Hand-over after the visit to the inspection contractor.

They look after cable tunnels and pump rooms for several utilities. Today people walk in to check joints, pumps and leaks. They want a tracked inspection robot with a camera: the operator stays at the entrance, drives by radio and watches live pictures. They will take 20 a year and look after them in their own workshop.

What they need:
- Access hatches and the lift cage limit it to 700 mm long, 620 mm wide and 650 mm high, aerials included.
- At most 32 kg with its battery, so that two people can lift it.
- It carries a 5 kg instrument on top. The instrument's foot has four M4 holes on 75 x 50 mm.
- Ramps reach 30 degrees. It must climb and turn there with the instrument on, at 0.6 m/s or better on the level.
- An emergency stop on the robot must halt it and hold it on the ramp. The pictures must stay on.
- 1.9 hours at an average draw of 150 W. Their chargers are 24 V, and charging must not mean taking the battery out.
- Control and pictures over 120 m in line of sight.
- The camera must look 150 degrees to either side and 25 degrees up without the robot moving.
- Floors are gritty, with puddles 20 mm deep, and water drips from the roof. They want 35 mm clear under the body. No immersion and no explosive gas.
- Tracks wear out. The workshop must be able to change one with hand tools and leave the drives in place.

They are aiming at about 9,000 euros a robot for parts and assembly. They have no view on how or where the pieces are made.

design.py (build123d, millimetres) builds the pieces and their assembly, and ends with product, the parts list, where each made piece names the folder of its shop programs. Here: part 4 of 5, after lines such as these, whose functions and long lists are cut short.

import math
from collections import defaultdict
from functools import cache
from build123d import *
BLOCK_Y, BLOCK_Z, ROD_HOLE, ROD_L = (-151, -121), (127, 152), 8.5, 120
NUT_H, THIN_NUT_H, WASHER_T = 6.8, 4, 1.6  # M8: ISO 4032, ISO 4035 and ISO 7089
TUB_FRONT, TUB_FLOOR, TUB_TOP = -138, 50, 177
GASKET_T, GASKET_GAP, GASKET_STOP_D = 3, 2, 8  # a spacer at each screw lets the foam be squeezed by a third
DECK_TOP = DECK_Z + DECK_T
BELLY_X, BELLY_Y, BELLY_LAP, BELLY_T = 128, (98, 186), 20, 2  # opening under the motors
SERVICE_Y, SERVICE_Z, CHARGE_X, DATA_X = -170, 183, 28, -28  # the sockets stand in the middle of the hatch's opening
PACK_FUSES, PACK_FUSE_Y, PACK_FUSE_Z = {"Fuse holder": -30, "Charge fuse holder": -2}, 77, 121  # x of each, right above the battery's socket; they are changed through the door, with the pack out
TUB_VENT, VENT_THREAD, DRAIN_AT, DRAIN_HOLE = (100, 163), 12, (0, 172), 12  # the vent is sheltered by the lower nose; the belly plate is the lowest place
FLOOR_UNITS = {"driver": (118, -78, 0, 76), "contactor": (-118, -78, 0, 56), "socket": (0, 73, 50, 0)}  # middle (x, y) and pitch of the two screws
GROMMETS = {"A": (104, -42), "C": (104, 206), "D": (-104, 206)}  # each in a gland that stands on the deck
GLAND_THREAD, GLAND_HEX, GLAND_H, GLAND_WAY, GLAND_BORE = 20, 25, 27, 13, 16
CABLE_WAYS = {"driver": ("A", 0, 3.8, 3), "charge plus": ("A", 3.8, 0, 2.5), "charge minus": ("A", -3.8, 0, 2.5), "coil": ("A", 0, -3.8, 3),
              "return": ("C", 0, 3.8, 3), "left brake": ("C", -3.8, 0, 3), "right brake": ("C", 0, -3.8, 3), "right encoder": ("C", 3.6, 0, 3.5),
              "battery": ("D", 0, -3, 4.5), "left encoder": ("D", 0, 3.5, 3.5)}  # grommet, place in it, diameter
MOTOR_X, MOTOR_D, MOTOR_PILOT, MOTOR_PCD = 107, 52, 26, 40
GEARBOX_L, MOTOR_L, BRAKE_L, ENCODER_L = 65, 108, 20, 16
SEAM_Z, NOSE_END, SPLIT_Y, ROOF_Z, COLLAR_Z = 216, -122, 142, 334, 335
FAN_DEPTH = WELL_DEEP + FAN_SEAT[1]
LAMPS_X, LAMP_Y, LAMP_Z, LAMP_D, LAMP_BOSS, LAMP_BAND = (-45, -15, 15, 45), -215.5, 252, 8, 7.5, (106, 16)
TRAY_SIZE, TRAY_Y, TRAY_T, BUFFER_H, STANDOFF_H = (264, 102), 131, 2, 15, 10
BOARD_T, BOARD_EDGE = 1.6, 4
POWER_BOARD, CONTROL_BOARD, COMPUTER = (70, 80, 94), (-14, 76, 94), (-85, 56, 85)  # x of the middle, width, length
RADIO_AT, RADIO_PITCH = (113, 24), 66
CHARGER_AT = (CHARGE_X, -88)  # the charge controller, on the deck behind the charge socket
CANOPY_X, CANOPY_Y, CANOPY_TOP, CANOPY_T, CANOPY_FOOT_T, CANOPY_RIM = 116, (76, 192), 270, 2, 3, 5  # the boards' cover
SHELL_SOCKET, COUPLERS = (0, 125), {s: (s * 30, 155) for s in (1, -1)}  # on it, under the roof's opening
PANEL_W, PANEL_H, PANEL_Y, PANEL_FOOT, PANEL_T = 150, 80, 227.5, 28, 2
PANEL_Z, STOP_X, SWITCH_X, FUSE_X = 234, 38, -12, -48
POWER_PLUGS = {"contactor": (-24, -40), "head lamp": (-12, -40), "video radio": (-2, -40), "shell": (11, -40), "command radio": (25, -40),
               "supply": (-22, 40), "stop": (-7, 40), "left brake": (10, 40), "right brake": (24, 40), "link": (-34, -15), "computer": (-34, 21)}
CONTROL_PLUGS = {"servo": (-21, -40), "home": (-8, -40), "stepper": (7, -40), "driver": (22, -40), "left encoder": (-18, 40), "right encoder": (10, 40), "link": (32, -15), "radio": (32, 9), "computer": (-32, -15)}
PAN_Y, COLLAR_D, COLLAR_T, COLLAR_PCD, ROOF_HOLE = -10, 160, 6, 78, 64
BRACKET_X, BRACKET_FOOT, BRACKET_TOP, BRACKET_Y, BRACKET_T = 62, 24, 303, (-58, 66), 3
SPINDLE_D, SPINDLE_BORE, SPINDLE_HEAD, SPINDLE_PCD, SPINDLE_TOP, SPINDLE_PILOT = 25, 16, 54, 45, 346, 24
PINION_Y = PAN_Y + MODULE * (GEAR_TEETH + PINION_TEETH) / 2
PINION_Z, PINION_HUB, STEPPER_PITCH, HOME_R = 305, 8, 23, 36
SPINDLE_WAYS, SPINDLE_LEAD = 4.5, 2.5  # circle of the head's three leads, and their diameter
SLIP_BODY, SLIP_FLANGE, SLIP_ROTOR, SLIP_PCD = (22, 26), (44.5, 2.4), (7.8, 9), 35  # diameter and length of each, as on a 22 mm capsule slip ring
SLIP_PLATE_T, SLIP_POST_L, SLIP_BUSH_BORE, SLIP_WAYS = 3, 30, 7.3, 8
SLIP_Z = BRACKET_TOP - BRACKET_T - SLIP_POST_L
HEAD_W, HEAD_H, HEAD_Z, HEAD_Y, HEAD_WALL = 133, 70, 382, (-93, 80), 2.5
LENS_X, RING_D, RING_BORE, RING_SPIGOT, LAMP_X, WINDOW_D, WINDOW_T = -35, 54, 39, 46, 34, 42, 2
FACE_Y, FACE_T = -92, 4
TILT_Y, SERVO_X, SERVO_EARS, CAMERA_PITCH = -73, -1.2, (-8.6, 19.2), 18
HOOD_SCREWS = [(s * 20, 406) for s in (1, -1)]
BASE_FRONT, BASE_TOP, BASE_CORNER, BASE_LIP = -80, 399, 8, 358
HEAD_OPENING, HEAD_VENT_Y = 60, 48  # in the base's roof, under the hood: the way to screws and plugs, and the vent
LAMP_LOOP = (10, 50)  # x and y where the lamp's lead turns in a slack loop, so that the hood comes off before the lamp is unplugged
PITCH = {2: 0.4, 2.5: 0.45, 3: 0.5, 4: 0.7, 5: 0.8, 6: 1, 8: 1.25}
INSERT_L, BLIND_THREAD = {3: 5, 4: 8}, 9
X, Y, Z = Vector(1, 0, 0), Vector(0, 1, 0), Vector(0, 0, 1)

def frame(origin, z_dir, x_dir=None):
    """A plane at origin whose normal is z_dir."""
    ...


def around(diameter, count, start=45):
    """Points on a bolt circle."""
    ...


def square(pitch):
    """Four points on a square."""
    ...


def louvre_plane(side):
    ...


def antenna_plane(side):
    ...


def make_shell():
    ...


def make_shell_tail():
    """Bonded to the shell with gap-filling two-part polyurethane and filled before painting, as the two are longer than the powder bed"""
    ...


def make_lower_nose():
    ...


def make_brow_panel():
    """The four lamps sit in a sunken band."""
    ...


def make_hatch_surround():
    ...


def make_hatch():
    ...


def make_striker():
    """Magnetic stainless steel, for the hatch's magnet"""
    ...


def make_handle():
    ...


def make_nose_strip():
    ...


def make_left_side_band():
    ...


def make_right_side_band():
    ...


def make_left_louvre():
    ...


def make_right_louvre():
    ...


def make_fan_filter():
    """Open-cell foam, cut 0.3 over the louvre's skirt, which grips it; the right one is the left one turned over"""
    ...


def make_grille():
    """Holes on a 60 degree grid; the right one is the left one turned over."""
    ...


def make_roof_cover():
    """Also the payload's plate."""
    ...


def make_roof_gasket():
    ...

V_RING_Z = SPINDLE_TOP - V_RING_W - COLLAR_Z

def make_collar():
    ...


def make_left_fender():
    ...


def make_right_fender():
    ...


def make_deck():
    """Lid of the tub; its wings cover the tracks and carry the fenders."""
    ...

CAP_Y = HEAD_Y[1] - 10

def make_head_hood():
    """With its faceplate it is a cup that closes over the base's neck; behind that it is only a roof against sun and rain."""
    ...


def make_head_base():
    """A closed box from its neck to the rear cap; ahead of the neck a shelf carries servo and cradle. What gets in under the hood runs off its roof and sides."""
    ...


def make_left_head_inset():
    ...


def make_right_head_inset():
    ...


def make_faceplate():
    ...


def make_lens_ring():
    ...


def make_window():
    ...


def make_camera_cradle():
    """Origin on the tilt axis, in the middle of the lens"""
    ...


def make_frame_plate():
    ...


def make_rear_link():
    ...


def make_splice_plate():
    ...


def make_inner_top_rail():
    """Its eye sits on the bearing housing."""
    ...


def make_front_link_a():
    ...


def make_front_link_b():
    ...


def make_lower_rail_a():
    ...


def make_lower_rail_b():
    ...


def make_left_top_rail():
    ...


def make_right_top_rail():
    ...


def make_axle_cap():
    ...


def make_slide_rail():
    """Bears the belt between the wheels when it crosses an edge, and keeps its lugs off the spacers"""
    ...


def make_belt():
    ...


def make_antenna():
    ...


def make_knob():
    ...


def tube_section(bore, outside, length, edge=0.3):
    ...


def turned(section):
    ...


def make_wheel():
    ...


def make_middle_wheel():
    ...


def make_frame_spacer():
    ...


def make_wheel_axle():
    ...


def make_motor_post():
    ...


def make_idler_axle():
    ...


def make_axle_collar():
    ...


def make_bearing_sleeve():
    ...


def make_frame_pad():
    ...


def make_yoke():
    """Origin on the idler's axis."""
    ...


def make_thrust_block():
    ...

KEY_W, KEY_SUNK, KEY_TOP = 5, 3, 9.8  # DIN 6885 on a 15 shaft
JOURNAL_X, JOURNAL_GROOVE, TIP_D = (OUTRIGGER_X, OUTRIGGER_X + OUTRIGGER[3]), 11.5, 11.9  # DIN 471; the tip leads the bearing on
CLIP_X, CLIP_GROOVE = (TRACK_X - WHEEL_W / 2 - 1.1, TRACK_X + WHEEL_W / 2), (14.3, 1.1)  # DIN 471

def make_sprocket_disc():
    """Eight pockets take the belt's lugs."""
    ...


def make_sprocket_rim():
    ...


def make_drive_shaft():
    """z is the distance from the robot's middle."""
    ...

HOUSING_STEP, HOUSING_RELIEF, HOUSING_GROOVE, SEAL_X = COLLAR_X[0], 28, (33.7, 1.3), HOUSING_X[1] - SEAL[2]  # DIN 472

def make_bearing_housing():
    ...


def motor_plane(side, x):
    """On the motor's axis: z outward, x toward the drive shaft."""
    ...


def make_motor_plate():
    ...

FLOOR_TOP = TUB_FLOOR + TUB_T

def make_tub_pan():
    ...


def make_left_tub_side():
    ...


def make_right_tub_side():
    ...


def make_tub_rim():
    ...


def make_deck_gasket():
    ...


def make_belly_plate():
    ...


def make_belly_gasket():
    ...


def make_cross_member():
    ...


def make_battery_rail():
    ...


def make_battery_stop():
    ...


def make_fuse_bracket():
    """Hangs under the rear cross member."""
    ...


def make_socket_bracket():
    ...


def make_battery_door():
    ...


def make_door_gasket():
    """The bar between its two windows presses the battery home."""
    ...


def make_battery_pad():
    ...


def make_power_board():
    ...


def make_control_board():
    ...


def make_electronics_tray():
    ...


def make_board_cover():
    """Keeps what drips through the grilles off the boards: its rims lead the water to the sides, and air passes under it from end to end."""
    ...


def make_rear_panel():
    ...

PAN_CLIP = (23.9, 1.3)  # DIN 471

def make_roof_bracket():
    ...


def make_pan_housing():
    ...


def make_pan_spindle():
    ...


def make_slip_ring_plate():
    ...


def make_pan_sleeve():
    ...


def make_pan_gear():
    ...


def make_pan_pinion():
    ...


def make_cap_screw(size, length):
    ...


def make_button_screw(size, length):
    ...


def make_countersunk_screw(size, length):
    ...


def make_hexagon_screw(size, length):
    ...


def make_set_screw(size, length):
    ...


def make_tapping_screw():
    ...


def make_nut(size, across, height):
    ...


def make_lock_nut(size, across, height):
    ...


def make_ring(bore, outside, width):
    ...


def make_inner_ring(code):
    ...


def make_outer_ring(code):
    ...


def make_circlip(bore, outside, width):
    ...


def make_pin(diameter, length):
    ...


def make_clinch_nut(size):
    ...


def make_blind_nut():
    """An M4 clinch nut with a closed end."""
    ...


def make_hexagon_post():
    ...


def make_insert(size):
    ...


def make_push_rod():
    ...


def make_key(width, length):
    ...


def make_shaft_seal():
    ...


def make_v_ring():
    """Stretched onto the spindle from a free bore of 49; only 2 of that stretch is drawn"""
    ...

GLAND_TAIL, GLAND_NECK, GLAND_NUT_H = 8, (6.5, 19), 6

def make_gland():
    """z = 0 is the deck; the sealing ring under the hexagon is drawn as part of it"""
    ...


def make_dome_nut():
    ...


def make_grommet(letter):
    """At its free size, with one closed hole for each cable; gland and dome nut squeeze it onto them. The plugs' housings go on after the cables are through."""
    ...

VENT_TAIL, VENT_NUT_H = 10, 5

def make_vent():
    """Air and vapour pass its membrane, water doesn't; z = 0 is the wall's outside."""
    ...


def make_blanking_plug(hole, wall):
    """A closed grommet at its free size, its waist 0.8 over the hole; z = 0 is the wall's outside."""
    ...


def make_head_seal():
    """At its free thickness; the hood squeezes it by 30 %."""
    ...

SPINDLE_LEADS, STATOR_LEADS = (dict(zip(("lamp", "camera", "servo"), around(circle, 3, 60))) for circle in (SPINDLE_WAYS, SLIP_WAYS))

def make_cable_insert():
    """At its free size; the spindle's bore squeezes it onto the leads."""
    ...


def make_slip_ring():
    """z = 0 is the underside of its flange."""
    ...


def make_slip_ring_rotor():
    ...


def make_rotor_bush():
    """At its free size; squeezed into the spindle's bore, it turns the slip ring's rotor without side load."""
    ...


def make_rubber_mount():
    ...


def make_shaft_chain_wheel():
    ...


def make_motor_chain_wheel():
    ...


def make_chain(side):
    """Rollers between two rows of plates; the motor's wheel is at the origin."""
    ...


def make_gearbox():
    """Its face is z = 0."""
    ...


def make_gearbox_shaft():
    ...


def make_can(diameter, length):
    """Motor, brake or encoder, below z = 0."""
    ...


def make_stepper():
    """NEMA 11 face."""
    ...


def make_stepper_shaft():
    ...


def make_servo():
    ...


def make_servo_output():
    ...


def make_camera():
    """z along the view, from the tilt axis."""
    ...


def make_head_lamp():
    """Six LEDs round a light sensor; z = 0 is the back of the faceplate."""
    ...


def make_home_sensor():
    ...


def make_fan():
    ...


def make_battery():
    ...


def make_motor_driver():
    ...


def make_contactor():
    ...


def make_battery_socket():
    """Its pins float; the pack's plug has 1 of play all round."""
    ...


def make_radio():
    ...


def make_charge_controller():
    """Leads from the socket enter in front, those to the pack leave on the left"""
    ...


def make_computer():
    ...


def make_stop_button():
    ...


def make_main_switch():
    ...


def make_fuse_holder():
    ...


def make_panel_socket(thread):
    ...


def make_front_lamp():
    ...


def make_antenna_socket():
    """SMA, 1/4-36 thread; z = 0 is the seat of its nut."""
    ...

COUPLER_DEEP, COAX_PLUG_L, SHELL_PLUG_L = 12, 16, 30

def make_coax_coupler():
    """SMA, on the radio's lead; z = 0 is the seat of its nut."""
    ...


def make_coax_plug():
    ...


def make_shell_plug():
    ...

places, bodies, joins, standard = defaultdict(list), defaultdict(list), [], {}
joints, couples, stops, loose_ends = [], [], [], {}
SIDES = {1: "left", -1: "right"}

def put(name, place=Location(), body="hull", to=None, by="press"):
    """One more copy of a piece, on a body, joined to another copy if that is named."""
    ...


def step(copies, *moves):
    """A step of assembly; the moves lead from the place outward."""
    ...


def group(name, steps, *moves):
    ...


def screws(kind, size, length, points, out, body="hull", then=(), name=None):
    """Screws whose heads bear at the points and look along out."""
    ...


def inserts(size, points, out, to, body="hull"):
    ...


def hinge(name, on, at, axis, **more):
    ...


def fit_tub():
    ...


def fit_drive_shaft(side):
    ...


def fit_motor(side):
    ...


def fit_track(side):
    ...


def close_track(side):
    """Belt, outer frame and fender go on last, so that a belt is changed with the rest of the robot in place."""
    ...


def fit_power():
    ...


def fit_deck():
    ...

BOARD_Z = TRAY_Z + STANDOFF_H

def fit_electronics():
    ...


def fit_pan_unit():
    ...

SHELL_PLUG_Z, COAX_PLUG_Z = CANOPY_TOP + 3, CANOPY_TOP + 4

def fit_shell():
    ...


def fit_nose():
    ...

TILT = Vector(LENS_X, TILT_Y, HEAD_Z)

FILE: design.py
def fit_head():
    hinge("tilt", "pan", TILT, -X, range=[-10, 30])
    base, hood = put("Head base", body="pan"), put("Head hood", body="pan")
    servo_plane = Plane((SERVO_X, TILT_Y, HEAD_Z), Z, -X)
    servo, output = put("Tilt servo", servo_plane, "pan"), put("Tilt servo output", servo_plane, "tilt")
    camera = [step([servo, output]), step(put("Camera cradle", Pos(TILT), "tilt", output), -X * 8), screws("Cap", 2, 6, [TILT + X * 17.5], -X, "tilt"),
              step(put("Camera", frame(TILT, -Y), "tilt"), -Y * 30), screws("Button", 2.5, 8, [TILT + Vector(x, 16, z) for x, z in square(CAMERA_PITCH)], Y, "tilt")]  # low heads swing clear of the base's neck
    vent = Vector(0, HEAD_VENT_Y, BASE_TOP)
    inside = [step(base), step(put("Vent", Pos(vent), "pan"), Z * 15), step(put("Vent nut", frame(vent - Z * HEAD_WALL, -Z), "pan"), -Z * 12, Y * (PAN_Y - HEAD_VENT_Y), Z * 40),
              {"put": [put("Head seal", body="pan")], "in_place": "wound"},
              *group("camera", camera, -Y * 40), step([put("Tapping screw", frame((SERVO_X, TILT_Y, HEAD_Z - z), X), "pan") for z in SERVO_EARS], X * 12),
              step(put("Dowel 4x12", frame(TILT - X * 28.5, X), "pan", base, "glue"), -X * 16),
              *[step(put(f"{name.title()} head inset", body="pan", to=base, by="glue"), X * s * 10) for s, name in SIDES.items()]]
    front = lambda x, y: frame((x, y, HEAD_Z), -Y)
    face = put("Faceplate", body="pan", to=hood, by="glue")
    ring = put("Lens ring", front(LENS_X, FACE_Y), "pan", face, "glue")
    mask = [step(face), step(ring, -Y * 10), step(put("Window", front(LENS_X, FACE_Y + 0.5), "pan", ring, "glue"), Y * 10),
            step(put("Window", front(LAMP_X, FACE_Y + WINDOW_T), "pan", face, "glue"), -Y * 8), step(put("Head lamp", front(LAMP_X, FACE_Y + FACE_T), "pan", face, "glue"), Y * 8)]
    cover = [step(hood), *group("faceplate", mask, -Y * 30), inserts(3, [(x, CAP_Y, z) for x, z in HOOD_SCREWS], Y, hood, "pan")]
    return [step(put("V-ring", Pos(0, PAN_Y, COLLAR_Z + V_RING_Z), "pan", "Pan spindle-1"), Z * 14), *group("head", inside, Z * 15),
            screws("Cap", 3, 14, [(x, y + PAN_Y, SPINDLE_TOP + 8) for x, y in around(SPINDLE_PCD, 4)], Z, "pan"), step(put("Head plug", Pos(0, PAN_Y, BASE_TOP), "pan", base, "snap"), Z * 10),
            *group("hood", cover, -Y * 180), screws("Cap", 3, 10, [(x, CAP_Y + 5, z) for x, z in HOOD_SCREWS], Y, "pan")]


# ================================================================ cables
def cable(d, colour, *corners):
    """A cable along straight runs with round bends; a corner is a point of the hull, or (body, point)."""
    on = [c[0] if isinstance(c, tuple) and isinstance(c[0], str) else "hull" for c in corners]
    points = [Vector(c if body == "hull" else c[1]) for body, c in zip(on, corners)]
    ways = [(b - a).normalized() for a, b in zip(points, points[1:])]
    through = [[on[0], points[0], ways[0]]]
    for body, point, before, after in zip(on[1:], points[1:], ways, ways[1:]):
        reach = 3.6 * d * math.tan(math.radians(before.get_angle(after)) / 2)
        through += [[body, point - before * reach, before], [body, point + after * reach, after]] if reach > 0.01 else [[body, point, after]]
    return {"d": d, "finish": f"{colour} rubber", "through": through + [[on[-1], points[-1], ways[-1]]]}


def rise(point, z):
    """A terminal, and the corner above or below it at height z."""
    return Vector(point), Vector(Vector(point).X, Vector(point).Y, z)


def power_plug(name, z, pin=0):
    return rise((POWER_BOARD[0] + POWER_PLUGS[name][0] + pin, TRAY_Y + POWER_PLUGS[name][1], BOARD_Z + BOARD_T), z)


def control_plug(name, z):
    return rise((CONTROL_BOARD[0] + CONTROL_PLUGS[name][0], TRAY_Y + CONTROL_PLUGS[name][1], BOARD_Z + BOARD_T), z)


def computer_port(x, z):
    mouth = Vector(COMPUTER[0] + x, TRAY_Y + 44, BOARD_Z + 9)
    return mouth, *rise(mouth + Y * 14, z)


def driver_terminal(x, y, z):
    return rise((FLOOR_UNITS["driver"][0] + x, FLOOR_UNITS["driver"][1] + y, FLOOR_TOP + 26), z)[::-1]


def grommet(way, *heights):
    letter, x, y, _ = CABLE_WAYS[way]
    return [Vector(GROMMETS[letter][0] + x, GROMMETS[letter][1] + y, z) for z in heights]


def motor_lead(side, back, radius, way, length):
    """Where a lead leaves motor, brake or encoder, back from the gearbox's face."""
    start = motor_plane(side, MOTOR_X - back).origin + way * radius
    return start, start + way * length


def to_slip_ring(lead, z):
    x, y = STATOR_LEADS[lead]
    return rise((x, PAN_Y + y, SLIP_Z - SLIP_BODY[1]), z)[::-1]


def from_slip_ring(lead):
    """From the rotor up the spindle's bore; it turns with the head."""
    x, y = SPINDLE_LEADS[lead]
    return [("pan", point) for point in rise((x, PAN_Y + y, SLIP_Z + SLIP_FLANGE[1] + SLIP_ROTOR[1]), HEAD_Z)]


def over_deck(x):
    """From the back of a socket behind the hatch up over the deck's edge."""
    return (x, SERVICE_Y + 17, SERVICE_Z), (x, TUB_FRONT - 9, SERVICE_Z), (x, TUB_FRONT + 8, SERVICE_Z + 17)


def wire_up():
    (socket_x, socket_y), (relay_x, relay_y) = FLOOR_UNITS["socket"][:2], FLOOR_UNITS["contactor"][:2]
    socket_top, stud_z, unit_y, under_deck = FLOOR_TOP + 42, FLOOR_TOP + 52, PANEL_Y - 26.5, 167
    motor, brake, encoder = GEARBOX_L + 12, GEARBOX_L + MOTOR_L + BRAKE_L / 2, GEARBOX_L + MOTOR_L + BRAKE_L + ENCODER_L / 2
    fan = lambda side: [louvre_plane(side).offset(-FAN_DEPTH - 15 - d).origin for d in (16, 0)]
    lamp = lambda x, back: (x, LAMP_Y + 18 + back, LAMP_Z)
    shell_plug = lambda x, y, z: rise((SHELL_SOCKET[0] + x, SHELL_SOCKET[1] + y, SHELL_PLUG_Z + SHELL_PLUG_L), z)
    (main_x, charge_x), over, socket_back = PACK_FUSES.values(), SERVICE_Z + 17, socket_y + 10
    charger = lambda x, y: (CHARGER_AT[0] + x, CHARGER_AT[1] + y, over)
    fuse_in = lambda x: rise((x, PACK_FUSE_Y + 23, PACK_FUSE_Z - 6.5), 88)[::-1]
    fuse_out = lambda x, z: rise((x, PACK_FUSE_Y + 36, PACK_FUSE_Z + 6.5), z)
    camera = cable(SPINDLE_LEAD, "black", *from_slip_ring("camera"), ("pan", (-13, PAN_Y, HEAD_Z)))
    camera["through"] += [["tilt", TILT + Y * 20, -Y], ["tilt", TILT + Y * 13, -Y]]  # a free bow, which gives the slack for the tilt
    radio = lambda side, x, y, z, top=22: rise((side * (RADIO_AT[0] + x), RADIO_AT[1] + y, DECK_TOP + top), z)[::-1]
    header = lambda y, z: rise((COMPUTER[0] + 24.5, TRAY_Y + y, BOARD_Z + 10), z)[::-1]
    return [
        cable(4.5, "red", (main_x + 4, socket_back, 88), *fuse_in(main_x)),
        cable(4.5, "red", (charge_x - 4, socket_back, 88), *fuse_in(charge_x)),
        cable(4.5, "red", *fuse_out(main_x, 166), *grommet("battery", 166, PANEL_Z), (FUSE_X - 6.5, unit_y, PANEL_Z)),
        cable(3, "red", (FUSE_X + 6.5, unit_y, PANEL_Z), (SWITCH_X - 8, unit_y, PANEL_Z)),
        cable(4.5, "red", (main_x - 6.5, PACK_FUSE_Y + 36, PACK_FUSE_Z), (-92, PACK_FUSE_Y + 36, PACK_FUSE_Z), (-92, 10, PACK_FUSE_Z), (relay_x, -30, stud_z), (relay_x, relay_y + 14.5, stud_z)),
        cable(4.5, "red", (relay_x, relay_y - 14.5, stud_z), *rise((relay_x, -116, stud_z), 143), *rise((102, -116, 143), 105), *driver_terminal(-16, 38, 105)),
        cable(4.5, "black", *rise((socket_x + 20, socket_y, socket_top), 114), (110, socket_y, 114), *driver_terminal(-8, 38, 114)),
        cable(2.5, "red", *over_deck(CHARGE_X + 3), charger(3, -22)),
        cable(2.5, "black", *over_deck(CHARGE_X - 3), charger(-3, -22)),
        cable(2.5, "red", charger(27, -4), charger(44, -4), (107, -85, 226), *grommet("charge plus", 226, 166), (107, 10, 166), (charge_x, 30, 166), *fuse_out(charge_x, 166)[::-1]),
        cable(2.5, "black", charger(27, 8), charger(42, 8), (86, -72, 226), *grommet("charge minus", 226, 159), (24, -20, 159), *rise((24, 94, 159), 75), (24, socket_back, 75)),
        cable(3, "red", *rise((SWITCH_X, unit_y, PANEL_Z + 8), 256), *power_plug("supply", 256, -2)[::-1]),
        cable(3, "black", (14, socket_back, 85), *rise((14, 95, 85), 172), (60, 150, under_deck), (74, 228, under_deck), *grommet("return", under_deck, 250), *power_plug("supply", 250, 2)[::-1]),
        cable(4, "yellow", *rise((STOP_X, unit_y, PANEL_Z + 9.5), 259), *power_plug("stop", 259)[::-1]),
        cable(3, "black", *power_plug("contactor", 236), (48, -10, 236), *grommet("coil", 236, 150), *rise((-104, -42, 150), 80), (relay_x + 5.4, relay_y + 19.3, 80)),
        cable(7, "grey", *motor_lead(1, motor, 25, -Y, 44), (121, 100, 124), *driver_terminal(3, 33, 124)),
        cable(7, "grey", *motor_lead(-1, GEARBOX_L + MOTOR_L - 12, 25, -Y, 28), (132, 70, 106), *driver_terminal(14, 33, 106)),
        cable(3, "black", *motor_lead(1, brake, 23, Y, 22), (40, 214, 135), *grommet("left brake", 165, 236), *power_plug("left brake", 236)[::-1]),
        cable(3, "black", *motor_lead(-1, brake, 23, Z, 54), *grommet("right brake", under_deck, 242), *power_plug("right brake", 242)[::-1]),
        cable(3.5, "grey", *motor_lead(1, encoder, 20, Y, 25), *grommet("left encoder", 160, 264), *control_plug("left encoder", 264)[::-1]),
        cable(3.5, "grey", *motor_lead(-1, encoder, 20, Z, 62), *grommet("right encoder", 169, 264), *control_plug("right encoder", 264)[::-1]),
        cable(3, "grey", *control_plug("driver", 226), (40, -10, 226), *grommet("driver", 226, 155), *driver_terminal(-3, 25, 125)),
        cable(1.5, "grey", *power_plug("link", 236), *control_plug("link", 236)[::-1]),
        cable(3.5, "black", *power_plug("computer", 244), *header(10, 244)),
        cable(3, "grey", *control_plug("computer", 238), *header(-32, 238)),
        cable(3.5, "blue", *computer_port(18, 250), (-76, 60, 250), (-76, -70, over + 6), (DATA_X, -105, over), *over_deck(DATA_X)[::-1]),
        cable(3, "black", *power_plug("command radio", 232), *radio(1, 10, 21, 232)),
        cable(3, "black", *power_plug("video radio", 242), (60, 74, 242), (-80, 74, 242), *radio(-1, 10, 21, 242)),
        cable(3, "grey", *control_plug("radio", 258), (105, 100, 258), *radio(1, -10, -16, 258)),
        cable(3.5, "grey", *computer_port(-18, 254), *radio(-1, -10, -16, 254)),
        *[cable(3, "black", *radio(s, 0, 12, 247, 29)[::-1], *rise((*COUPLERS[s], CANOPY_TOP - COUPLER_DEEP), 247)[::-1]) for s in SIDES],
        *[cable(3, "black", *rise((*COUPLERS[s], COAX_PLUG_Z + COAX_PLUG_L), 305), *rise((s * 124, 150, 292), 254), *[antenna_plane(s).offset(-d).origin for d in (45, 16)]) for s in SIDES],
        cable(3.5, "black", *power_plug("shell", 240), *rise((*SHELL_SOCKET, CANOPY_TOP - 17), 240)[::-1]),
        *[cable(3, "black", *shell_plug(s * 1.6, 1, 315), (s * 80, 100, 315), (s * 80, -20, 300), *fan(s)) for s in SIDES],
        cable(3, "black", *shell_plug(0, -1.8, 318), (72, 80, 318), (72, -110, 290), lamp(LAMPS_X[-1] + 1.5, 25), lamp(LAMPS_X[-1] + 1.5, 0)),
        *[cable(3, "black", lamp(a + 1.5, 0), lamp(a + 1.5, 13), lamp(b - 1.5, 13), lamp(b - 1.5, 0)) for a, b in zip(LAMPS_X, LAMPS_X[1:])],
        cable(3.5, "black", *control_plug("stepper", 256), (CONTROL_BOARD[0] + CONTROL_PLUGS["stepper"][0], PINION_Y + 14, 256)),
        cable(3, "grey", *control_plug("home", 236), *rise((44, 71, 236), 312), (44, 30, BRACKET_TOP + 1.8), (44, PAN_Y + 6, BRACKET_TOP + 1.8)),
        cable(3.5, "black", *computer_port(0, 262), (-60, 100, 262), (-36, 70, 215), *to_slip_ring("camera", 215)),
        cable(3.5, "orange", *control_plug("servo", 235), (-20, 60, 222), *to_slip_ring("servo", 208)),
        cable(3, "black", *power_plug("head lamp", 231), (30, 40, 231), *to_slip_ring("lamp", 231)),
        camera,
        cable(SPINDLE_LEAD, "orange", *from_slip_ring("servo"), ("pan", (10, -32, HEAD_Z)), ("pan", (10, -54, HEAD_Z - 13)), ("pan", (10, TILT_Y + 6.1, HEAD_Z - 13))),
        cable(SPINDLE_LEAD, "black", *from_slip_ring("lamp"), ("pan", (*LAMP_LOOP, HEAD_Z)), ("pan", (LAMP_X, LAMP_LOOP[1], HEAD_Z)), ("pan", (LAMP_X, FACE_Y + FACE_T + 16, HEAD_Z))),
    ]


def copies(name, piece):
    return [place * piece for place in places[name]]


# ================================================================ the product
CREAM, GREY, BLUE, BLACK, DARK = "#d8d7ac paint", "#7d7a7a paint", "#5d9fd0 paint", "#161616 paint", "#3a3a3a paint"
ANODISED, BRIGHT = "#8f8c8a anodised aluminium", "aluminium"
GEARMOTOR = "planetary gear motor 52 mm, 26:1, 24 V 200 W, 218 rpm, 8.7 N m, with spring-applied 0.5 N m brake, 500-line encoder and winding sensor"
SLIP_RING = "capsule slip ring 22 mm with flange, 12 circuits of 2 A, one shielded pair for USB 2.0"
GLAND, GROMMET = "cable gland M20 x 1.5 with sealing ring, for multi-hole inserts, nylon, IP68", "rubber sealing insert for an M20 gland and"
STEPPER, SERVO = "hybrid stepper motor, 28 square x 51, 5 shaft, 0.67 A, 0.12 N m", "hobby servo micro 13 g, metal gears, 0.18 N m"


def made(folder, material, finish):
    return {"folder": folder, "material": material, "finish": finish}


def unit(name, material, finish, grams, **more):
    return {"bought": name, "material": material, "finish": finish, "grams": grams, **more}


def thread(male, d, start, end, pitch=None):
    return {"male": male, "d": d, "pitch": pitch or PITCH[d], "from": start, "to": end}


def floor_threads(name):
    _, _, dx, dy = FLOOR_UNITS[name]
    return [thread(False, 4, (k * dx / 2, k * dy / 2, 0), (k * dx / 2, k * dy / 2, 9)) for k in (1, -1)]


if __name__ == "__main__":
    order = [*fit_tub(), *fit_drive_shaft(1), *fit_drive_shaft(-1), *fit_motor(-1), *fit_motor(1), *fit_track(1), *fit_track(-1), *fit_power(), *fit_deck(), *fit_electronics(), *fit_pan_unit(),
             *fit_shell(), *fit_nose(), *fit_head(), *close_track(1), *close_track(-1)]
    assembly = Compound(children=[
        *copies("Shell", make_shell()),  # Shell
        *copies("Shell tail", make_shell_tail()),  # Shell tail
        *copies("Lower nose", make_lower_nose()),  # Lower nose
        *copies("Brow panel", make_brow_panel()),  # Brow panel
        *copies("Hatch surround", make_hatch_surround()),  # Hatch surround
        *copies("Hatch", make_hatch()),  # Hatch
        *copies("Handle", make_handle()),  # Handle
        *copies("Nose strip", make_nose_strip()),  # Nose strip
        *copies("Left side band", make_left_side_band()),  # Left side band
        *copies("Right side band", make_right_side_band()),  # Right side band
        *copies("Striker", make_striker()),  # Striker
        *copies("Left louvre", make_left_louvre()),  # Left louvre
        *copies("Right louvre", make_right_louvre()),  # Right louvre
        *copies("Fan filter", make_fan_filter()),  # Fan filter
        *copies("Grille", make_grille()),  # Grille
        *copies("Roof cover", make_roof_cover()),  # Roof cover
        *copies("Roof gasket", make_roof_gasket()),  # Roof gasket
        *copies("Collar", make_collar()),  # Collar
        *copies("Left fender", make_left_fender()),  # Left fender
        *copies("Right fender", make_right_fender()),  # Right fender
        *copies("Deck", make_deck()),  # Deck
        *copies("Head hood", make_head_hood()),  # Head hood
        *copies("Head base", make_head_base()),  # Head base
        *copies("Left head inset", make_left_head_inset()),  # Left head inset
        *copies("Right head inset", make_right_head_inset()),  # Right head inset
        *copies("Faceplate", make_faceplate()),  # Faceplate
        *copies("Lens ring", make_lens_ring()),  # Lens ring
        *copies("Window", make_window()),  # Window
        *copies("Camera cradle", make_camera_cradle()),  # Camera cradle
        *copies("Frame plate", make_frame_plate()),  # Frame plate
        *copies("Rear link", make_rear_link()),  # Rear link
        *copies("Splice plate", make_splice_plate()),  # Splice plate
        *copies("Front link A", make_front_link_a()),  # Front link A
        *copies("Front link B", make_front_link_b()),  # Front link B
        *copies("Lower rail A", make_lower_rail_a()),  # Lower rail A
        *copies("Lower rail B", make_lower_rail_b()),  # Lower rail B
        *copies("Left top rail", make_left_top_rail()),  # Left top rail
        *copies("Right top rail", make_right_top_rail()),  # Right top rail
        *copies("Inner top rail", make_inner_top_rail()),  # Inner top rail
        *copies("Axle cap", make_axle_cap()),  # Axle cap
        *copies("Slide rail", make_slide_rail()),  # Slide rail
        *copies("Wheel", make_wheel()),  # Wheel
        *copies("Sprocket disc", make_sprocket_disc()),  # Sprocket disc
        *copies("Sprocket rim", make_sprocket_rim()),  # Sprocket rim
        *copies("Yoke", make_yoke()),  # Yoke
        *copies("Thrust block", make_thrust_block()),  # Thrust block
        *copies("Frame spacer", make_frame_spacer()),  # Frame spacer
        *copies("Middle wheel", make_middle_wheel()),  # Middle wheel
        *copies("Wheel axle", make_wheel_axle()),  # Wheel axle
        *copies("Idler axle", make_idler_axle()),  # Idler axle
        *copies("Axle collar", make_axle_collar()),  # Axle collar
        *copies("Bearing sleeve", make_bearing_sleeve()),  # Bearing sleeve
        *copies("Frame pad", make_frame_pad()),  # Frame pad
        *copies("Drive shaft", make_drive_shaft()),  # Drive shaft
        *copies("Bearing housing", make_bearing_housing()),  # Bearing housing
        *copies("Motor plate", make_motor_plate()),  # Motor plate
        *copies("Motor post", make_motor_post()),  # Motor post
        *copies("Tub pan", make_tub_pan()),  # Tub pan
        *copies("Left tub side", make_left_tub_side()),  # Left tub side
        *copies("Right tub side", make_right_tub_side()),  # Right tub side
        *copies("Tub rim", make_tub_rim()),  # Tub rim
        *copies("Cross member", make_cross_member()),  # Cross member
        *copies("Deck gasket", make_deck_gasket()),  # Deck gasket
        *copies("Belly plate", make_belly_plate()),  # Belly plate
        *copies("Belly gasket", make_belly_gasket()),  # Belly gasket
        *copies("Battery rail", make_battery_rail()),  # Battery rail
        *copies("Battery stop", make_battery_stop()),  # Battery stop
        *copies("Battery door", make_battery_door()),  # Battery door
        *copies("Door gasket", make_door_gasket()),  # Door gasket
        *copies("Battery pad", make_battery_pad()),  # Battery pad
        *copies("Fuse bracket", make_fuse_bracket()),  # Fuse bracket
        *copies("Socket bracket", make_socket_bracket()),  # Socket bracket
        *copies("Electronics tray", make_electronics_tray()),  # Electronics tray
        *copies("Board cover", make_board_cover()),  # Board cover
        *copies("Power board", make_power_board()),  # Power board
        *copies("Control board", make_control_board()),  # Control board
        *copies("Rear panel", make_rear_panel()),  # Rear panel
        *copies("Roof bracket", make_roof_bracket()),  # Roof bracket
        *copies("Pan housing", make_pan_housing()),  # Pan housing
        *copies("Pan spindle", make_pan_spindle()),  # Pan spindle
        *copies("Pan sleeve", make_pan_sleeve()),  # Pan sleeve
        *copies("Slip ring plate", make_slip_ring_plate()),  # Slip ring plate
        *copies("Pan gear", make_pan_gear()),  # Pan gear
        *copies("Pan pinion", make_pan_pinion()),  # Pan pinion
        *copies("Track belt", make_belt()),  # Track belt
        *copies("Gearbox", make_gearbox()),  # Gearbox
        *copies("Gearbox shaft", make_gearbox_shaft()),  # Gearbox shaft
        *copies("Drive motor", make_can(50, MOTOR_L)),  # Drive motor
        *copies("Motor brake", make_can(46, BRAKE_L)),  # Motor brake
        *copies("Motor encoder", make_can(40, ENCODER_L)),  # Motor encoder
        *copies("Shaft chain wheel", make_shaft_chain_wheel()),  # Shaft chain wheel
        *copies("Motor chain wheel", make_motor_chain_wheel()),  # Motor chain wheel
        *copies("Left chain", make_chain(1)),  # Left chain
        *copies("Right chain", make_chain(-1)),  # Right chain
        *copies("Bearing 6000 inner ring", make_inner_ring("6000")),  # Bearing 6000 inner ring
        *copies("Bearing 6000 outer ring", make_outer_ring("6000")),  # Bearing 6000 outer ring
        *copies("Bearing 6002 inner ring", make_inner_ring("6002")),  # Bearing 6002 inner ring
        *copies("Bearing 6002 outer ring", make_outer_ring("6002")),  # Bearing 6002 outer ring
        *copies("Bearing 6901 inner ring", make_inner_ring("6901")),  # Bearing 6901 inner ring
        *copies("Bearing 6901 outer ring", make_outer_ring("6901")),  # Bearing 6901 outer ring
        *copies("Bearing 6805 inner ring", make_inner_ring("6805")),  # Bearing 6805 inner ring
        *copies("Bearing 6805 outer ring", make_outer_ring("6805")),  # Bearing 6805 outer ring
        *copies("Shaft seal", make_shaft_seal()),  # Shaft seal
        *copies("V-ring", make_v_ring()),  # V-ring
        *copies("Bore circlip 32", make_circlip(28.5, HOUSING_GROOVE[0], 1.2)),  # Bore circlip 32
        *copies("Shaft circlip 12", make_circlip(JOURNAL_GROOVE, 15.3, 1)),  # Shaft circlip 12
        *copies("Shaft circlip 15", make_circlip(CLIP_GROOVE[0], 18.5, 1)),  # Shaft circlip 15
        *copies("Shaft circlip 25", make_circlip(PAN_CLIP[0], 28.6, 1.2)),  # Shaft circlip 25
        *copies("Key 5x5x25", make_key(5, 25)),  # Key 5x5x25
        *copies("Key 5x5x14", make_key(5, 14)),  # Key 5x5x14
        *copies("Key 4x4x14", make_key(4, 14)),  # Key 4x4x14
        *copies("Dowel 6x24", make_pin(6, 24)),  # Dowel 6x24
        *copies("Dowel 5x14", make_pin(5, 14)),  # Dowel 5x14
        *copies("Dowel 4x12", make_pin(4, 12)),  # Dowel 4x12
        *copies("Dowel 3x24", make_pin(3, 24)),  # Dowel 3x24
        *copies("Push rod", make_push_rod()),  # Push rod
        *copies("Nut M8", make_nut(8, 13, NUT_H)),  # Nut M8
        *copies("Thin nut M8", make_nut(8, 13, THIN_NUT_H)),  # Thin nut M8
        *copies("Washer M8", make_ring(8.4, 16, WASHER_T)),  # Washer M8
        *copies("Nut M5", make_nut(5, 8, 4.7)),  # Nut M5
        *copies("Lock nut M5", make_lock_nut(5, 8, 4.7)),  # Lock nut M5
        *copies("Washer M2.5", make_ring(2.7, 6, 0.5)),  # Washer M2.5
        *copies("Large washer M5", make_ring(5.3, 15, 1.2)),  # Large washer M5
        *copies("Shim 10x14x1", make_ring(10.1, 14, 1)),  # Shim 10x14x1
        *copies("Clinch nut M3", make_clinch_nut(3)),  # Clinch nut M3
        *copies("Clinch nut M4", make_clinch_nut(4)),  # Clinch nut M4
        *copies("Blind clinch nut M4", make_blind_nut()),  # Blind clinch nut M4
        *copies("Clinch nut M6", make_clinch_nut(6)),  # Clinch nut M6
        *copies("Insert M3", make_insert(3)),  # Insert M3
        *copies("Insert M4", make_insert(4)),  # Insert M4
        *copies("Standoff M3x10", make_ring(3, 4.2, STANDOFF_H)),  # Standoff M3x10
        *copies("Standoff M2.5x10", make_ring(2.5, 4.2, STANDOFF_H)),  # Standoff M2.5x10
        *copies("Hexagon post", make_hexagon_post()),  # Hexagon post
        *copies("Magnet 6x3", turned(tube_section(0, 6, 3, 0.15))),  # Magnet 6x3
        *copies("Tapping screw", make_tapping_screw()),  # Tapping screw
        *copies("Cable gland", make_gland()),  # Cable gland
        *copies("Gland dome nut", make_dome_nut()),  # Gland dome nut
        *copies("Gland locknut", make_nut(GLAND_THREAD, GLAND_HEX + 1, GLAND_NUT_H)),  # Gland locknut
        *copies("Vent", make_vent()),  # Vent
        *copies("Vent nut", make_nut(VENT_THREAD, 17, VENT_NUT_H)),  # Vent nut
        *copies("Drain plug", make_blanking_plug(DRAIN_HOLE, BELLY_T)),  # Drain plug
        *copies("Head plug", make_blanking_plug(HEAD_OPENING, HEAD_WALL)),  # Head plug
        *copies("Head seal", make_head_seal()),  # Head seal
        *copies("Grommet A", make_grommet("A")),  # Grommet A
        *copies("Grommet C", make_grommet("C")),  # Grommet C
        *copies("Grommet D", make_grommet("D")),  # Grommet D
        *copies("Cable insert", make_cable_insert()),  # Cable insert
        *copies("Rotor bush", make_rotor_bush()),  # Rotor bush
        *copies("Slip ring", make_slip_ring()),  # Slip ring
        *copies("Slip ring rotor", make_slip_ring_rotor()),  # Slip ring rotor
        *copies("Gasket spacer", make_ring(4.3, GASKET_STOP_D, GASKET_GAP)),  # Gasket spacer
        *copies("Rubber mount", make_rubber_mount()),  # Rubber mount
        *copies("Knob", make_knob()),  # Knob
        *copies("Command antenna", make_antenna()),  # Command antenna
        *copies("Video antenna", make_antenna()),  # Video antenna
        *copies("Antenna socket", make_antenna_socket()),  # Antenna socket
        *copies("Antenna nut", make_nut(6.35, 8, 2)),  # Antenna nut
        *copies("Coax coupler", make_coax_coupler()),  # Coax coupler
        *copies("Coax plug", make_coax_plug()),  # Coax plug
        *copies("Battery", make_battery()),  # Battery
        *copies("Battery socket", make_battery_socket()),  # Battery socket
        *copies("Motor driver", make_motor_driver()),  # Motor driver
        *copies("Contactor", make_contactor()),  # Contactor
        *copies("Computer", make_computer()),  # Computer
        *copies("Command radio", make_radio()),  # Command radio
        *copies("Video radio", make_radio()),  # Video radio
        *copies("Charge controller", make_charge_controller()),  # Charge controller
        *copies("Fan", make_fan()),  # Fan
        *copies("Stop button", make_stop_button()),  # Stop button
        *copies("Main switch", make_main_switch()),  # Main switch
        *copies("Fuse holder", make_fuse_holder()),  # Fuse holder
        *copies("Charge fuse holder", make_fuse_holder()),  # Charge fuse holder
        *copies("Board fuse holder", make_fuse_holder()),  # Board fuse holder
        *copies("Charge socket", make_panel_socket(16)),  # Charge socket
        *copies("Data socket", make_panel_socket(12)),  # Data socket
        *copies("Shell socket", make_panel_socket(8)),  # Shell socket
        *copies("Shell plug", make_shell_plug()),  # Shell plug
        *copies("Front lamp", make_front_lamp()),  # Front lamp
        *copies("Panel nut M8", make_nut(8, 12, 3)),  # Panel nut M8
        *copies("Panel nut M12", make_nut(12, 15, 3)),  # Panel nut M12
        *copies("Panel nut M16", make_nut(16, 19, 3)),  # Panel nut M16
        *copies("Panel nut M19", make_nut(19, 22, 3)),  # Panel nut M19
        *copies("Panel nut M22", make_nut(22, 26, 3)),  # Panel nut M22
        *copies("Pan stepper", make_stepper()),  # Pan stepper
        *copies("Pan stepper shaft", make_stepper_shaft()),  # Pan stepper shaft
        *copies("Home sensor", make_home_sensor()),  # Home sensor
        *copies("Tilt servo", make_servo()),  # Tilt servo
        *copies("Tilt servo output", make_servo_output()),  # Tilt servo output
        *copies("Camera", make_camera()),  # Camera
        *copies("Head lamp", make_head_lamp()),  # Head lamp
        *copies("Button screw M2.5x8", make_button_screw(2.5, 8)),  # Button screw M2.5x8
        *copies("Button screw M3x20", make_button_screw(3, 20)),  # Button screw M3x20
        *copies("Button screw M3x8", make_button_screw(3, 8)),  # Button screw M3x8
        *copies("Button screw M4x10", make_button_screw(4, 10)),  # Button screw M4x10
        *copies("Button screw M4x12", make_button_screw(4, 12)),  # Button screw M4x12
        *copies("Button screw M4x20", make_button_screw(4, 20)),  # Button screw M4x20
        *copies("Button screw M6x25", make_button_screw(6, 25)),  # Button screw M6x25
        *copies("Button screw M8x25", make_button_screw(8, 25)),  # Button screw M8x25
        *copies("Cap screw M2.5x6", make_cap_screw(2.5, 6)),  # Cap screw M2.5x6
        *copies("Cap screw M2x6", make_cap_screw(2, 6)),  # Cap screw M2x6
        *copies("Cap screw M3x10", make_cap_screw(3, 10)),  # Cap screw M3x10
        *copies("Cap screw M3x14", make_cap_screw(3, 14)),  # Cap screw M3x14
        *copies("Cap screw M3x6", make_cap_screw(3, 6)),  # Cap screw M3x6
        *copies("Cap screw M4x25", make_cap_screw(4, 25)),  # Cap screw M4x25
        *copies("Cap screw M5x14", make_cap_screw(5, 14)),  # Cap screw M5x14
        *copies("Cap screw M5x16", make_cap_screw(5, 16)),  # Cap screw M5x16
        *copies("Cap screw M6x40", make_cap_screw(6, 40)),  # Cap screw M6x40
        *copies("Countersunk screw M3x10", make_countersunk_screw(3, 10)),  # Countersunk screw M3x10
        *copies("Countersunk screw M3x14", make_countersunk_screw(3, 14)),  # Countersunk screw M3x14
        *copies("Fender screw", make_countersunk_screw(3, 8)),  # Fender screw
        *copies("Countersunk screw M4x12", make_countersunk_screw(4, 12)),  # Countersunk screw M4x12
        *copies("Countersunk screw M4x25", make_countersunk_screw(4, 25)),  # Countersunk screw M4x25
        *copies("Countersunk screw M6x25", make_countersunk_screw(6, 25)),  # Countersunk screw M6x25
        *copies("Countersunk screw M6x30", make_countersunk_screw(6, 30)),  # Countersunk screw M6x30
        *copies("Hexagon screw M5x14", make_hexagon_screw(5, 14)),  # Hexagon screw M5x14
        *copies("Set screw M3x4", make_set_screw(3, 4)),  # Set screw M3x4
        *copies("Set screw M4x5", make_set_screw(4, 5)),  # Set screw M4x5
    ])

    for name in SIDES.values():
        disc, belt = loose_ends[f"{name} sprocket"], loose_ends[f"{name} belt"]
        couples += [{"follows": f"{name} {wheel}", "drive": f"{name} drive", "between": [loose_ends[f"{name} {wheel}"], disc], "belt": belt} for wheel in ("idler", "front wheel", "middle wheel", "rear wheel")]

    product = {
        "name": "Tracked inspection robot",
        "yearly": 20,
        "pieces": {
            "Shell": made("shell", "PA12", CREAM),
            "Shell tail": made("shell_tail", "PA12", CREAM),
            "Lower nose": made("lower_nose", "PA12", CREAM),
            "Brow panel": made("brow_panel", "PA12", GREY),
            "Hatch surround": made("hatch_surround", "PA12", GREY),
            "Hatch": made("hatch", "PA12", GREY),
            "Handle": made("handle", "PA12", BLUE),
            "Nose strip": made("nose_strip", "ABS", GREY),
            "Left side band": made("left_side_band", "PA12", GREY),
            "Right side band": made("right_side_band", "PA12", GREY),
            "Striker": made("striker", "stainless steel 430", "stainless steel"),
            "Left louvre": made("left_louvre", "PA12", BLUE),
            "Right louvre": made("right_louvre", "PA12", BLUE),
            "Fan filter": made("fan_filter", "foam", "black foam"),
            "Grille": made("grille", "aluminium 5052-H32", GREY),
            "Roof cover": made("roof_cover", "aluminium 5052-H32", GREY),
            "Roof gasket": made("roof_gasket", "foam", "black foam"),
            "Collar": made("collar", "acetal (POM)", "#7b7b78 plastic"),
            "Left fender": made("left_fender", "ABS", CREAM),
            "Right fender": made("right_fender", "ABS", CREAM),

            "Deck": made("deck", "aluminium 5052-H32", GREY),
            "Head hood": made("head_hood", "PA12", CREAM),
            "Head base": made("head_base", "PA12", GREY),
            "Left head inset": made("left_head_inset", "PA12", BLACK),
            "Right head inset": made("right_head_inset", "PA12", BLACK),
            "Faceplate": made("faceplate", "PA12", BLACK),
            "Lens ring": made("lens_ring", "aluminium 6061-T6", BRIGHT),
            "Window": made("window", "acrylic", "clear"),
            "Camera cradle": made("camera_cradle", "PA12", "black plastic"),
            "Frame plate": made("frame_plate", "aluminium 6061-T6", ANODISED),
            "Rear link": made("rear_link", "aluminium 6061-T6", ANODISED),
            "Splice plate": made("splice_plate", "aluminium 6061-T6", ANODISED),
            "Front link A": made("front_link_a", "aluminium 6061-T6", ANODISED),
            "Front link B": made("front_link_b", "aluminium 6061-T6", ANODISED),
            "Lower rail A": made("lower_rail_a", "aluminium 6061-T6", ANODISED),
            "Lower rail B": made("lower_rail_b", "aluminium 6061-T6", ANODISED),
            "Left top rail": made("left_top_rail", "aluminium 6061-T6", ANODISED),
            "Right top rail": made("right_top_rail", "aluminium 6061-T6", ANODISED),
            "Inner top rail": made("inner_top_rail", "aluminium 6061-T6", ANODISED),
            "Axle cap": made("axle_cap", "aluminium 6061-T6", ANODISED),
            "Slide rail": made("slide_rail", "HDPE", "black plastic"),
            "Wheel": made("wheel", "aluminium 6061-T6", ANODISED),
            "Sprocket disc": made("sprocket_disc", "aluminium 6061-T6", ANODISED),
            "Sprocket rim": made("sprocket_rim", "aluminium 6061-T6", ANODISED),
            "Yoke": made("yoke", "aluminium 6061-T6", ANODISED),
            "Thrust block": made("thrust_block", "aluminium 6061-T6", ANODISED),
            "Frame spacer": made("frame_spacer", "aluminium 6061-T6", ANODISED),
            "Middle wheel": made("middle_wheel", "acetal (POM)", "black plastic"),
            "Wheel axle": made("wheel_axle", "stainless steel 303", "stainless steel"),
            "Idler axle": made("idler_axle", "stainless steel 303", "stainless steel"),
            "Axle collar": made("axle_collar", "aluminium 6061-T6", BRIGHT),
            "Bearing sleeve": made("bearing_sleeve", "aluminium 6061-T6", BRIGHT),
            "Frame pad": made("frame_pad", "aluminium 6061-T6", BRIGHT),
            "Drive shaft": made("drive_shaft", "stainless steel 303", "stainless steel"),
            "Bearing housing": made("bearing_housing", "aluminium 6061-T6", BRIGHT),
            "Motor plate": made("motor_plate", "aluminium 6061-T6", BRIGHT),
            "Motor post": made("motor_post", "aluminium 6061-T6", BRIGHT),
            "Tub pan": made("tub_pan", "aluminium 5052-H32", DARK),
            "Left tub side": made("left_tub_side", "aluminium 5052-H32", DARK),
            "Right tub side": made("right_tub_side", "aluminium 5052-H32", DARK),
            "Tub rim": made("tub_rim", "aluminium 5052-H32", DARK),
            "Cross member": made("cross_member", "aluminium 6061-T6", DARK),
            "Deck gasket": made("deck_gasket", "foam", "black foam"),
            "Belly plate": made("belly_plate", "aluminium 5052-H32", DARK),
            "Belly gasket": made("belly_gasket", "foam", "black foam"),
            "Battery rail": made("battery_rail", "acetal (POM)", "white plastic"),
            "Battery stop": made("battery_stop", "acetal (POM)", "white plastic"),
            "Battery door": made("battery_door", "aluminium 5052-H32", DARK),
            "Door gasket": made("door_gasket", "foam", "black foam"),
            "Battery pad": made("battery_pad", "ABS", "black plastic"),
            "Fuse bracket": made("fuse_bracket", "aluminium 5052-H32", BRIGHT),
            "Socket bracket": made("socket_bracket", "aluminium 5052-H32", BRIGHT),
            "Electronics tray": made("electronics_tray", "aluminium 5052-H32", BRIGHT),
            "Board cover": made("board_cover", "PA12", "white plastic"),
            "Power board": made("power_board", "FR4", "green"),
            "Control board": made("control_board", "FR4", "green"),
            "Rear panel": made("rear_panel", "aluminium 5052-H32", GREY),
            "Roof bracket": made("roof_bracket", "aluminium 5052-H32", BRIGHT),
            "Pan housing": made("pan_housing", "aluminium 6061-T6", BRIGHT),
            "Pan spindle": made("pan_spindle", "aluminium 6061-T6", BRIGHT),
            "Pan sleeve": made("pan_sleeve", "aluminium 6061-T6", BRIGHT),
            "Slip ring plate": made("slip_ring_plate", "aluminium 5052-H32", BRIGHT),
            "Pan gear": made("pan_gear", "aluminium 6061-T6", ANODISED),
            "Pan pinion": made("pan_pinion", "brass C360", "brass"),
            "Track belt": unit("corded rubber track belt, 75 wide, 55 drive lugs of 25 pitch, 36 cleats", "rubber NR", "#262626 rubber", 805),
            "Gearbox": unit(GEARMOTOR, "steel", "steel", 560, threads=[thread(False, 5, (x, y, 0), (x, y, -10)) for x, y in around(MOTOR_PCD, 4)]),
            "Gearbox shaft": unit(GEARMOTOR, "steel", "steel", 30),
            "Drive motor": unit(GEARMOTOR, "steel", "black paint", 1000),
            "Motor brake": unit(GEARMOTOR, "steel", "zinc steel", 130),
            "Motor encoder": unit(GEARMOTOR, "PA6-GF30", "black plastic", 20),
            "Shaft chain wheel": unit("sprocket 04C-1, 25 teeth, bore 15, keyway 5", "steel C45", "steel", 85, threads=[thread(False, 4, (15, 0, -7), (KEY_TOP, 0, -7))]),
            "Motor chain wheel": unit("sprocket 04C-1, 25 teeth, bore 12, keyway 4", "steel C45", "steel", 92, threads=[thread(False, 4, (15, 0, -7), (7.8, 0, -7))]),
            "Left chain": unit("roller chain 04C-1, simplex, 52 pitches", "steel", "grey steel", 46),
            "Right chain": unit("roller chain 04C-1, simplex, 66 pitches", "steel", "grey steel", 58),
            "Bearing 6000 inner ring": {"bought": "BEARING 6000"},
            "Bearing 6000 outer ring": {"bought": "BEARING 6000"},
            "Bearing 6002 inner ring": {"bought": "BEARING 6002"},
            "Bearing 6002 outer ring": {"bought": "BEARING 6002"},
            "Bearing 6901 inner ring": {"bought": "BEARING 6901"},
            "Bearing 6901 outer ring": {"bought": "BEARING 6901"},
            "Bearing 6805 inner ring": {"bought": "BEARING 6805"},
            "Bearing 6805 outer ring": {"bought": "BEARING 6805"},
            "Shaft seal": unit("rotary shaft seal 15 x 26 x 7, type A, nbr", "rubber NBR", "black rubber", 4),
            "V-ring": unit("V-ring seal 55 A, for shafts 53 to 58, nbr", "rubber NBR", "black rubber", 3),
            "Bore circlip 32": unit("bore circlip DIN 472 32 x 1.2, groove 33.7 x 1.3", "spring steel", "blackened steel", 2, flexible=True),
            "Shaft circlip 12": unit("shaft circlip DIN 471 12 x 1, groove 11.5 x 1.1", "spring steel", "blackened steel", 0.5, flexible=True),
            "Shaft circlip 15": unit("shaft circlip DIN 471 15 x 1, groove 14.3 x 1.1", "spring steel", "blackened steel", 0.7, flexible=True),
            "Shaft circlip 25": unit("shaft circlip DIN 471 25 x 1.2, groove 23.9 x 1.3", "spring steel", "blackened steel", 1.9, flexible=True),
            "Key 5x5x25": unit("round-ended key 5 x 5 x 25 to DIN 6885", "steel C45", "steel", 4.7),
            "Key 5x5x14": unit("round-ended key 5 x 5 x 14 to DIN 6885", "steel C45", "steel", 2.5),
            "Key 4x4x14": unit("round-ended key 4 x 4 x 14 to DIN 6885", "steel C45", "steel", 1.7),
            "Dowel 6x24": {"bought": "ISO2338 6x24"},
            "Dowel 5x14": {"bought": "ISO2338 5x14"},
            "Dowel 4x12": {"bought": "ISO2338 4x12"},
            "Dowel 3x24": {"bought": "ISO2338 3x24"},
            "Push rod": {"bought": f"ROD M8x{ROD_L}"},
            "Nut M8": {"bought": "ISO4032 M8"},
            "Thin nut M8": {"bought": "ISO4035 M8"},
            "Washer M8": {"bought": "ISO7089 M8"},
            "Nut M5": {"bought": "ISO4032 M5"},
            "Lock nut M5": {"bought": "ISO7040 M5"},
            "Washer M2.5": {"bought": "ISO7089 M2.5"},
            "Large washer M5": unit("large washer DIN 9021 M5", "stainless steel 304", "stainless steel", 1.5),
            "Shim 10x14x1": unit("shim ring DIN 988 10 x 14 x 1", "stainless steel 304", "stainless steel", 0.6),
            "Clinch nut M3": {"bought": "CLINCH M3"},
            "Clinch nut M4": {"bought": "CLINCH M4"},
            "Blind clinch nut M4": unit("self-clinching blind nut M4, closed end", "stainless steel 304", "stainless steel", 1.4, threads=[thread(False, 4, (0, 0, -0.9), (0, 0, BLIND_THREAD))]),
            "Clinch nut M6": {"bought": "CLINCH M6"},
            "Insert M3": {"bought": "INSERT M3x5"},
            "Insert M4": {"bought": "INSERT M4x8"},
            "Standoff M3x10": {"bought": "STANDOFF M3x10"},
            "Standoff M2.5x10": {"bought": "STANDOFF M2.5x10"},
            "Hexagon post": unit("brass hexagon spacer 30 long, tapped M3 at both ends", "brass", "brass", 5.9,
                                 threads=[thread(False, 3, (0, 0, 0), (0, 0, 8)), thread(False, 3, (0, 0, SLIP_POST_L), (0, 0, SLIP_POST_L - 8))]),
            "Magnet 6x3": {"bought": "MAGNET 6x3"},
            "Tapping screw": {"bought": "TAPPING 2.2x9.5"},
            "Cable gland": unit(GLAND, "PA6", "grey plastic", 6.5, threads=[thread(True, GLAND_THREAD, (0, 0, a), (0, 0, b), 1.5) for a, b in ((0, -GLAND_TAIL), GLAND_NECK)]),
            "Gland dome nut": unit(GLAND, "PA6", "grey plastic", 4.2, threads=[thread(False, GLAND_THREAD, (0, 0, GLAND_NECK[0] + 1.5), (0, 0, GLAND_NECK[1] + 1), 1.5)]),
            "Gland locknut": unit("locknut M20 x 1.5 for a gland, nylon", "PA6", "grey plastic", 2, threads=[thread(False, GLAND_THREAD, (0, 0, 0), (0, 0, GLAND_NUT_H), 1.5)]),
            "Vent": unit("membrane vent plug M12 x 1.5 with sealing ring, IP68", "PA6", "black plastic", 2.5, threads=[thread(True, VENT_THREAD, (0, 0, 0), (0, 0, -VENT_TAIL), 1.5)]),
            "Vent nut": unit("locknut M12 x 1.5, nylon", "PA6", "black plastic", 0.8, threads=[thread(False, VENT_THREAD, (0, 0, 0), (0, 0, VENT_NUT_H), 1.5)]),
            "Drain plug": unit("closed rubber blanking grommet for a 12 mm hole, 2 mm panel", "rubber EPDM", "black rubber", 1),
            "Head plug": unit("closed rubber blanking grommet for a 60 mm hole, 2.5 mm panel", "rubber EPDM", "black rubber", 11),
            "Head seal": unit("closed-cell EPDM sponge cord 4 mm, bonded to a ring of 305", "foam", "black foam", 2),
            "Grommet A": unit(f"{GROMMET} 4 cables of 2.5 to 3", "rubber EPDM", "black rubber", 2.7),
            "Grommet C": unit(f"{GROMMET} 4 cables of 3 to 3.5", "rubber EPDM", "black rubber", 2.5),
            "Grommet D": unit(f"{GROMMET} 2 cables of 3.5 and 4.5", "rubber EPDM", "black rubber", 2.6),
            "Cable insert": unit("slit rubber sealing insert for a 16 bore, 8 long, for 3 cables of 2.5", "rubber EPDM", "black rubber", 1.6),
            "Rotor bush": unit("plain rubber bush for a 16 bore and a 7.8 shaft, 8 long", "rubber EPDM", "black rubber", 1.8),
            "Slip ring": unit(SLIP_RING, "PA6-GF30", "black plastic", 26),
            "Slip ring rotor": unit(SLIP_RING, "PA6-GF30", "black plastic", 4),
            "Gasket spacer": unit("aluminium round spacer M4 x 2, plain, outside 8", "aluminium", "aluminium", 0.2),
            "Rubber mount": unit("rubber buffer mount 15 x 15 M4, stud 10 mm and tapped hole", "rubber NR", "black rubber", 8, threads=[thread(True, 4, (0, 0, 0), (0, 0, -10)), thread(False, 4, (0, 0, BUFFER_H), (0, 0, BUFFER_H - 5.5))]),
            "Knob": unit("star knob 27, M6x50 stud", "PA6-GF30", "black plastic", 18, threads=[thread(True, 6, (0, 0, 0), (0, 0, -50))]),
            "Command antenna": unit("half-wave whip antenna 433 MHz, base-loaded, needs no ground plane, 280 long, SMA", "steel", "black plastic", 28, threads=[thread(False, 6.35, (0, 0, 0), (0, 0, 8), 0.7)]),
            "Video antenna": unit("collinear antenna 5.8 GHz in a whip sheath, 280 long, SMA", "steel", "black plastic", 28, threads=[thread(False, 6.35, (0, 0, 0), (0, 0, 8), 0.7)]),
            "Antenna socket": unit("SMA bulkhead socket with coaxial lead", "brass", "gold", 4, threads=[thread(True, 6.35, (0, 0, -4), (0, 0, 9), 0.7)]),
            "Antenna nut": unit("panel nut 1/4-36 for an SMA socket", "brass", "gold", 0.4, threads=[thread(False, 6.35, (0, 0, 0), (0, 0, 2), 0.7)]),
            "Coax coupler": unit("SMA bulkhead socket with coaxial lead to the radio", "brass", "gold", 4, threads=[thread(True, 6.35, (0, 0, -CANOPY_T), (0, 0, 9), 0.7)]),
            "Coax plug": unit("SMA plug for a 3 mm coaxial lead", "brass", "gold", 3, threads=[thread(False, 6.35, (0, 0, 0), (0, 0, 5), 0.7)]),
            "Battery": unit("lithium-ion battery pack 24 V 15 Ah, 7 cells in series, with protection board and thermistor, keyed case, blind-mate plug", "ABS", "blue plastic", 2600),
            "Battery socket": unit("keyed blind-mate battery socket with floating insert, 2 power and 3 signal poles, 40 A", "PA6-GF30", "black plastic", 55, threads=floor_threads("socket")),
            "Motor driver": unit("dual H-bridge motor driver 24 V, 2 x 25 A, current sensing, inputs for two winding sensors, two-way serial link that reports its current limit", "aluminium", "black anodised", 130, threads=floor_threads("driver")),
            "Contactor": unit("DC contactor 50 A, coil 24 V 3 W", "PA6-GF30", "black plastic", 120, threads=floor_threads("contactor")),
            "Computer": unit("single-board Linux computer 85 x 56, 5 V 7 W, with heat sink", "FR4", "green", 55),
            "Command radio": unit("command radio modem 433 MHz, 12 V 2 W", "aluminium", "black anodised", 60),
            "Video radio": unit("video transmitter 5.8 GHz, 12 V 4 W", "aluminium", "black anodised", 60),
            "Charge controller": unit("lithium-ion charge controller for 7 cells, 20 to 32 V in, 29.4 V 4 A out, blocks reverse current, potted", "aluminium", "black anodised", 120),
            "Fan": unit("axial fan 60 x 60 x 15, 12 V 1.5 W, 28 m3/h", "PBT-GF30", "black plastic", 35),
            "Stop button": unit("emergency stop button 22 mm, 40 mm head, twist release, 1 NC, 24 V 6 A", "PA6", "red plastic", 50, threads=[thread(True, 22, (0, 0, 0), (0, 0, -12), 1)]),
            "Main switch": unit("rotary selector switch 19 mm, two positions, 24 V 5 A", "PA6", "black plastic", 35, threads=[thread(True, 19, (0, 0, 0), (0, 0, -12), 1)]),
            "Fuse holder": unit("panel fuse holder with 30 A fuse 6.3 x 32, 32 V", "PA6", "black plastic", 18, threads=[thread(True, 16, (0, 0, 0), (0, 0, -12), 1)]),
            "Charge fuse holder": unit("panel fuse holder with 7.5 A fuse 6.3 x 32, 32 V", "PA6", "black plastic", 18, threads=[thread(True, 16, (0, 0, 0), (0, 0, -12), 1)]),
            "Board fuse holder": unit("sealed panel fuse holder with 5 A fuse 6.3 x 32, 32 V", "PA6", "black plastic", 18, threads=[thread(True, 16, (0, 0, 0), (0, 0, -12), 1)]),
            "Charge socket": unit("keyed round panel socket M16, 2 poles, 10 A", "zinc", "chrome", 11, threads=[thread(True, 16, (0, 0, 0), (0, 0, -12), 1)]),
            "Data socket": unit("keyed round panel socket M12, 4 poles, Ethernet", "zinc", "chrome", 6, threads=[thread(True, 12, (0, 0, 0), (0, 0, -12), 1)]),
            "Shell socket": unit("keyed round panel socket M8, 4 poles, 3 A", "zinc", "chrome", 4, threads=[thread(True, 8, (0, 0, 0), (0, 0, -12), 1), thread(True, 8, (0, 0, 2), (0, 0, 8), 1)]),
            "Shell plug": unit("keyed round cable plug M8, 4 poles, 3 A", "PA6", "black plastic", 7, threads=[thread(False, 8, (0, 0, 0), (0, 0, 5), 1)]),
            "Front lamp": unit("LED panel lamp 8 mm, white, 12 V 0.5 W", "PC", "#b9b79a plastic", 3, threads=[thread(True, 8, (0, 0, 0), (0, 0, -12), 1)]),
            "Panel nut M8": unit("panel nut M8x1", "brass", "chrome", 1.5, threads=[thread(False, 8, (0, 0, 0), (0, 0, 3), 1)]),
            "Panel nut M12": unit("panel nut M12x1", "brass", "chrome", 2, threads=[thread(False, 12, (0, 0, 0), (0, 0, 3), 1)]),
            "Panel nut M16": unit("panel nut M16x1", "brass", "chrome", 2.5, threads=[thread(False, 16, (0, 0, 0), (0, 0, 3), 1)]),
            "Panel nut M19": unit("panel nut M19x1", "brass", "chrome", 3, threads=[thread(False, 19, (0, 0, 0), (0, 0, 3), 1)]),
            "Panel nut M22": unit("panel nut M22x1", "brass", "chrome", 4, threads=[thread(False, 22, (0, 0, 0), (0, 0, 3), 1)]),
            "Pan stepper": unit(STEPPER, "steel", "black paint", 196, threads=[thread(False, 2.5, (x, y, 0), (x, y, -3)) for x, y in square(STEPPER_PITCH)]),
            "Pan stepper shaft": unit(STEPPER, "stainless steel 303", "steel", 4),
            "Home sensor": unit("Hall switch module 5 V, operates at 4 mT", "PA6", "black plastic", 2),
            "Tilt servo": unit(SERVO, "PA6-GF30", "black plastic", 12.7),
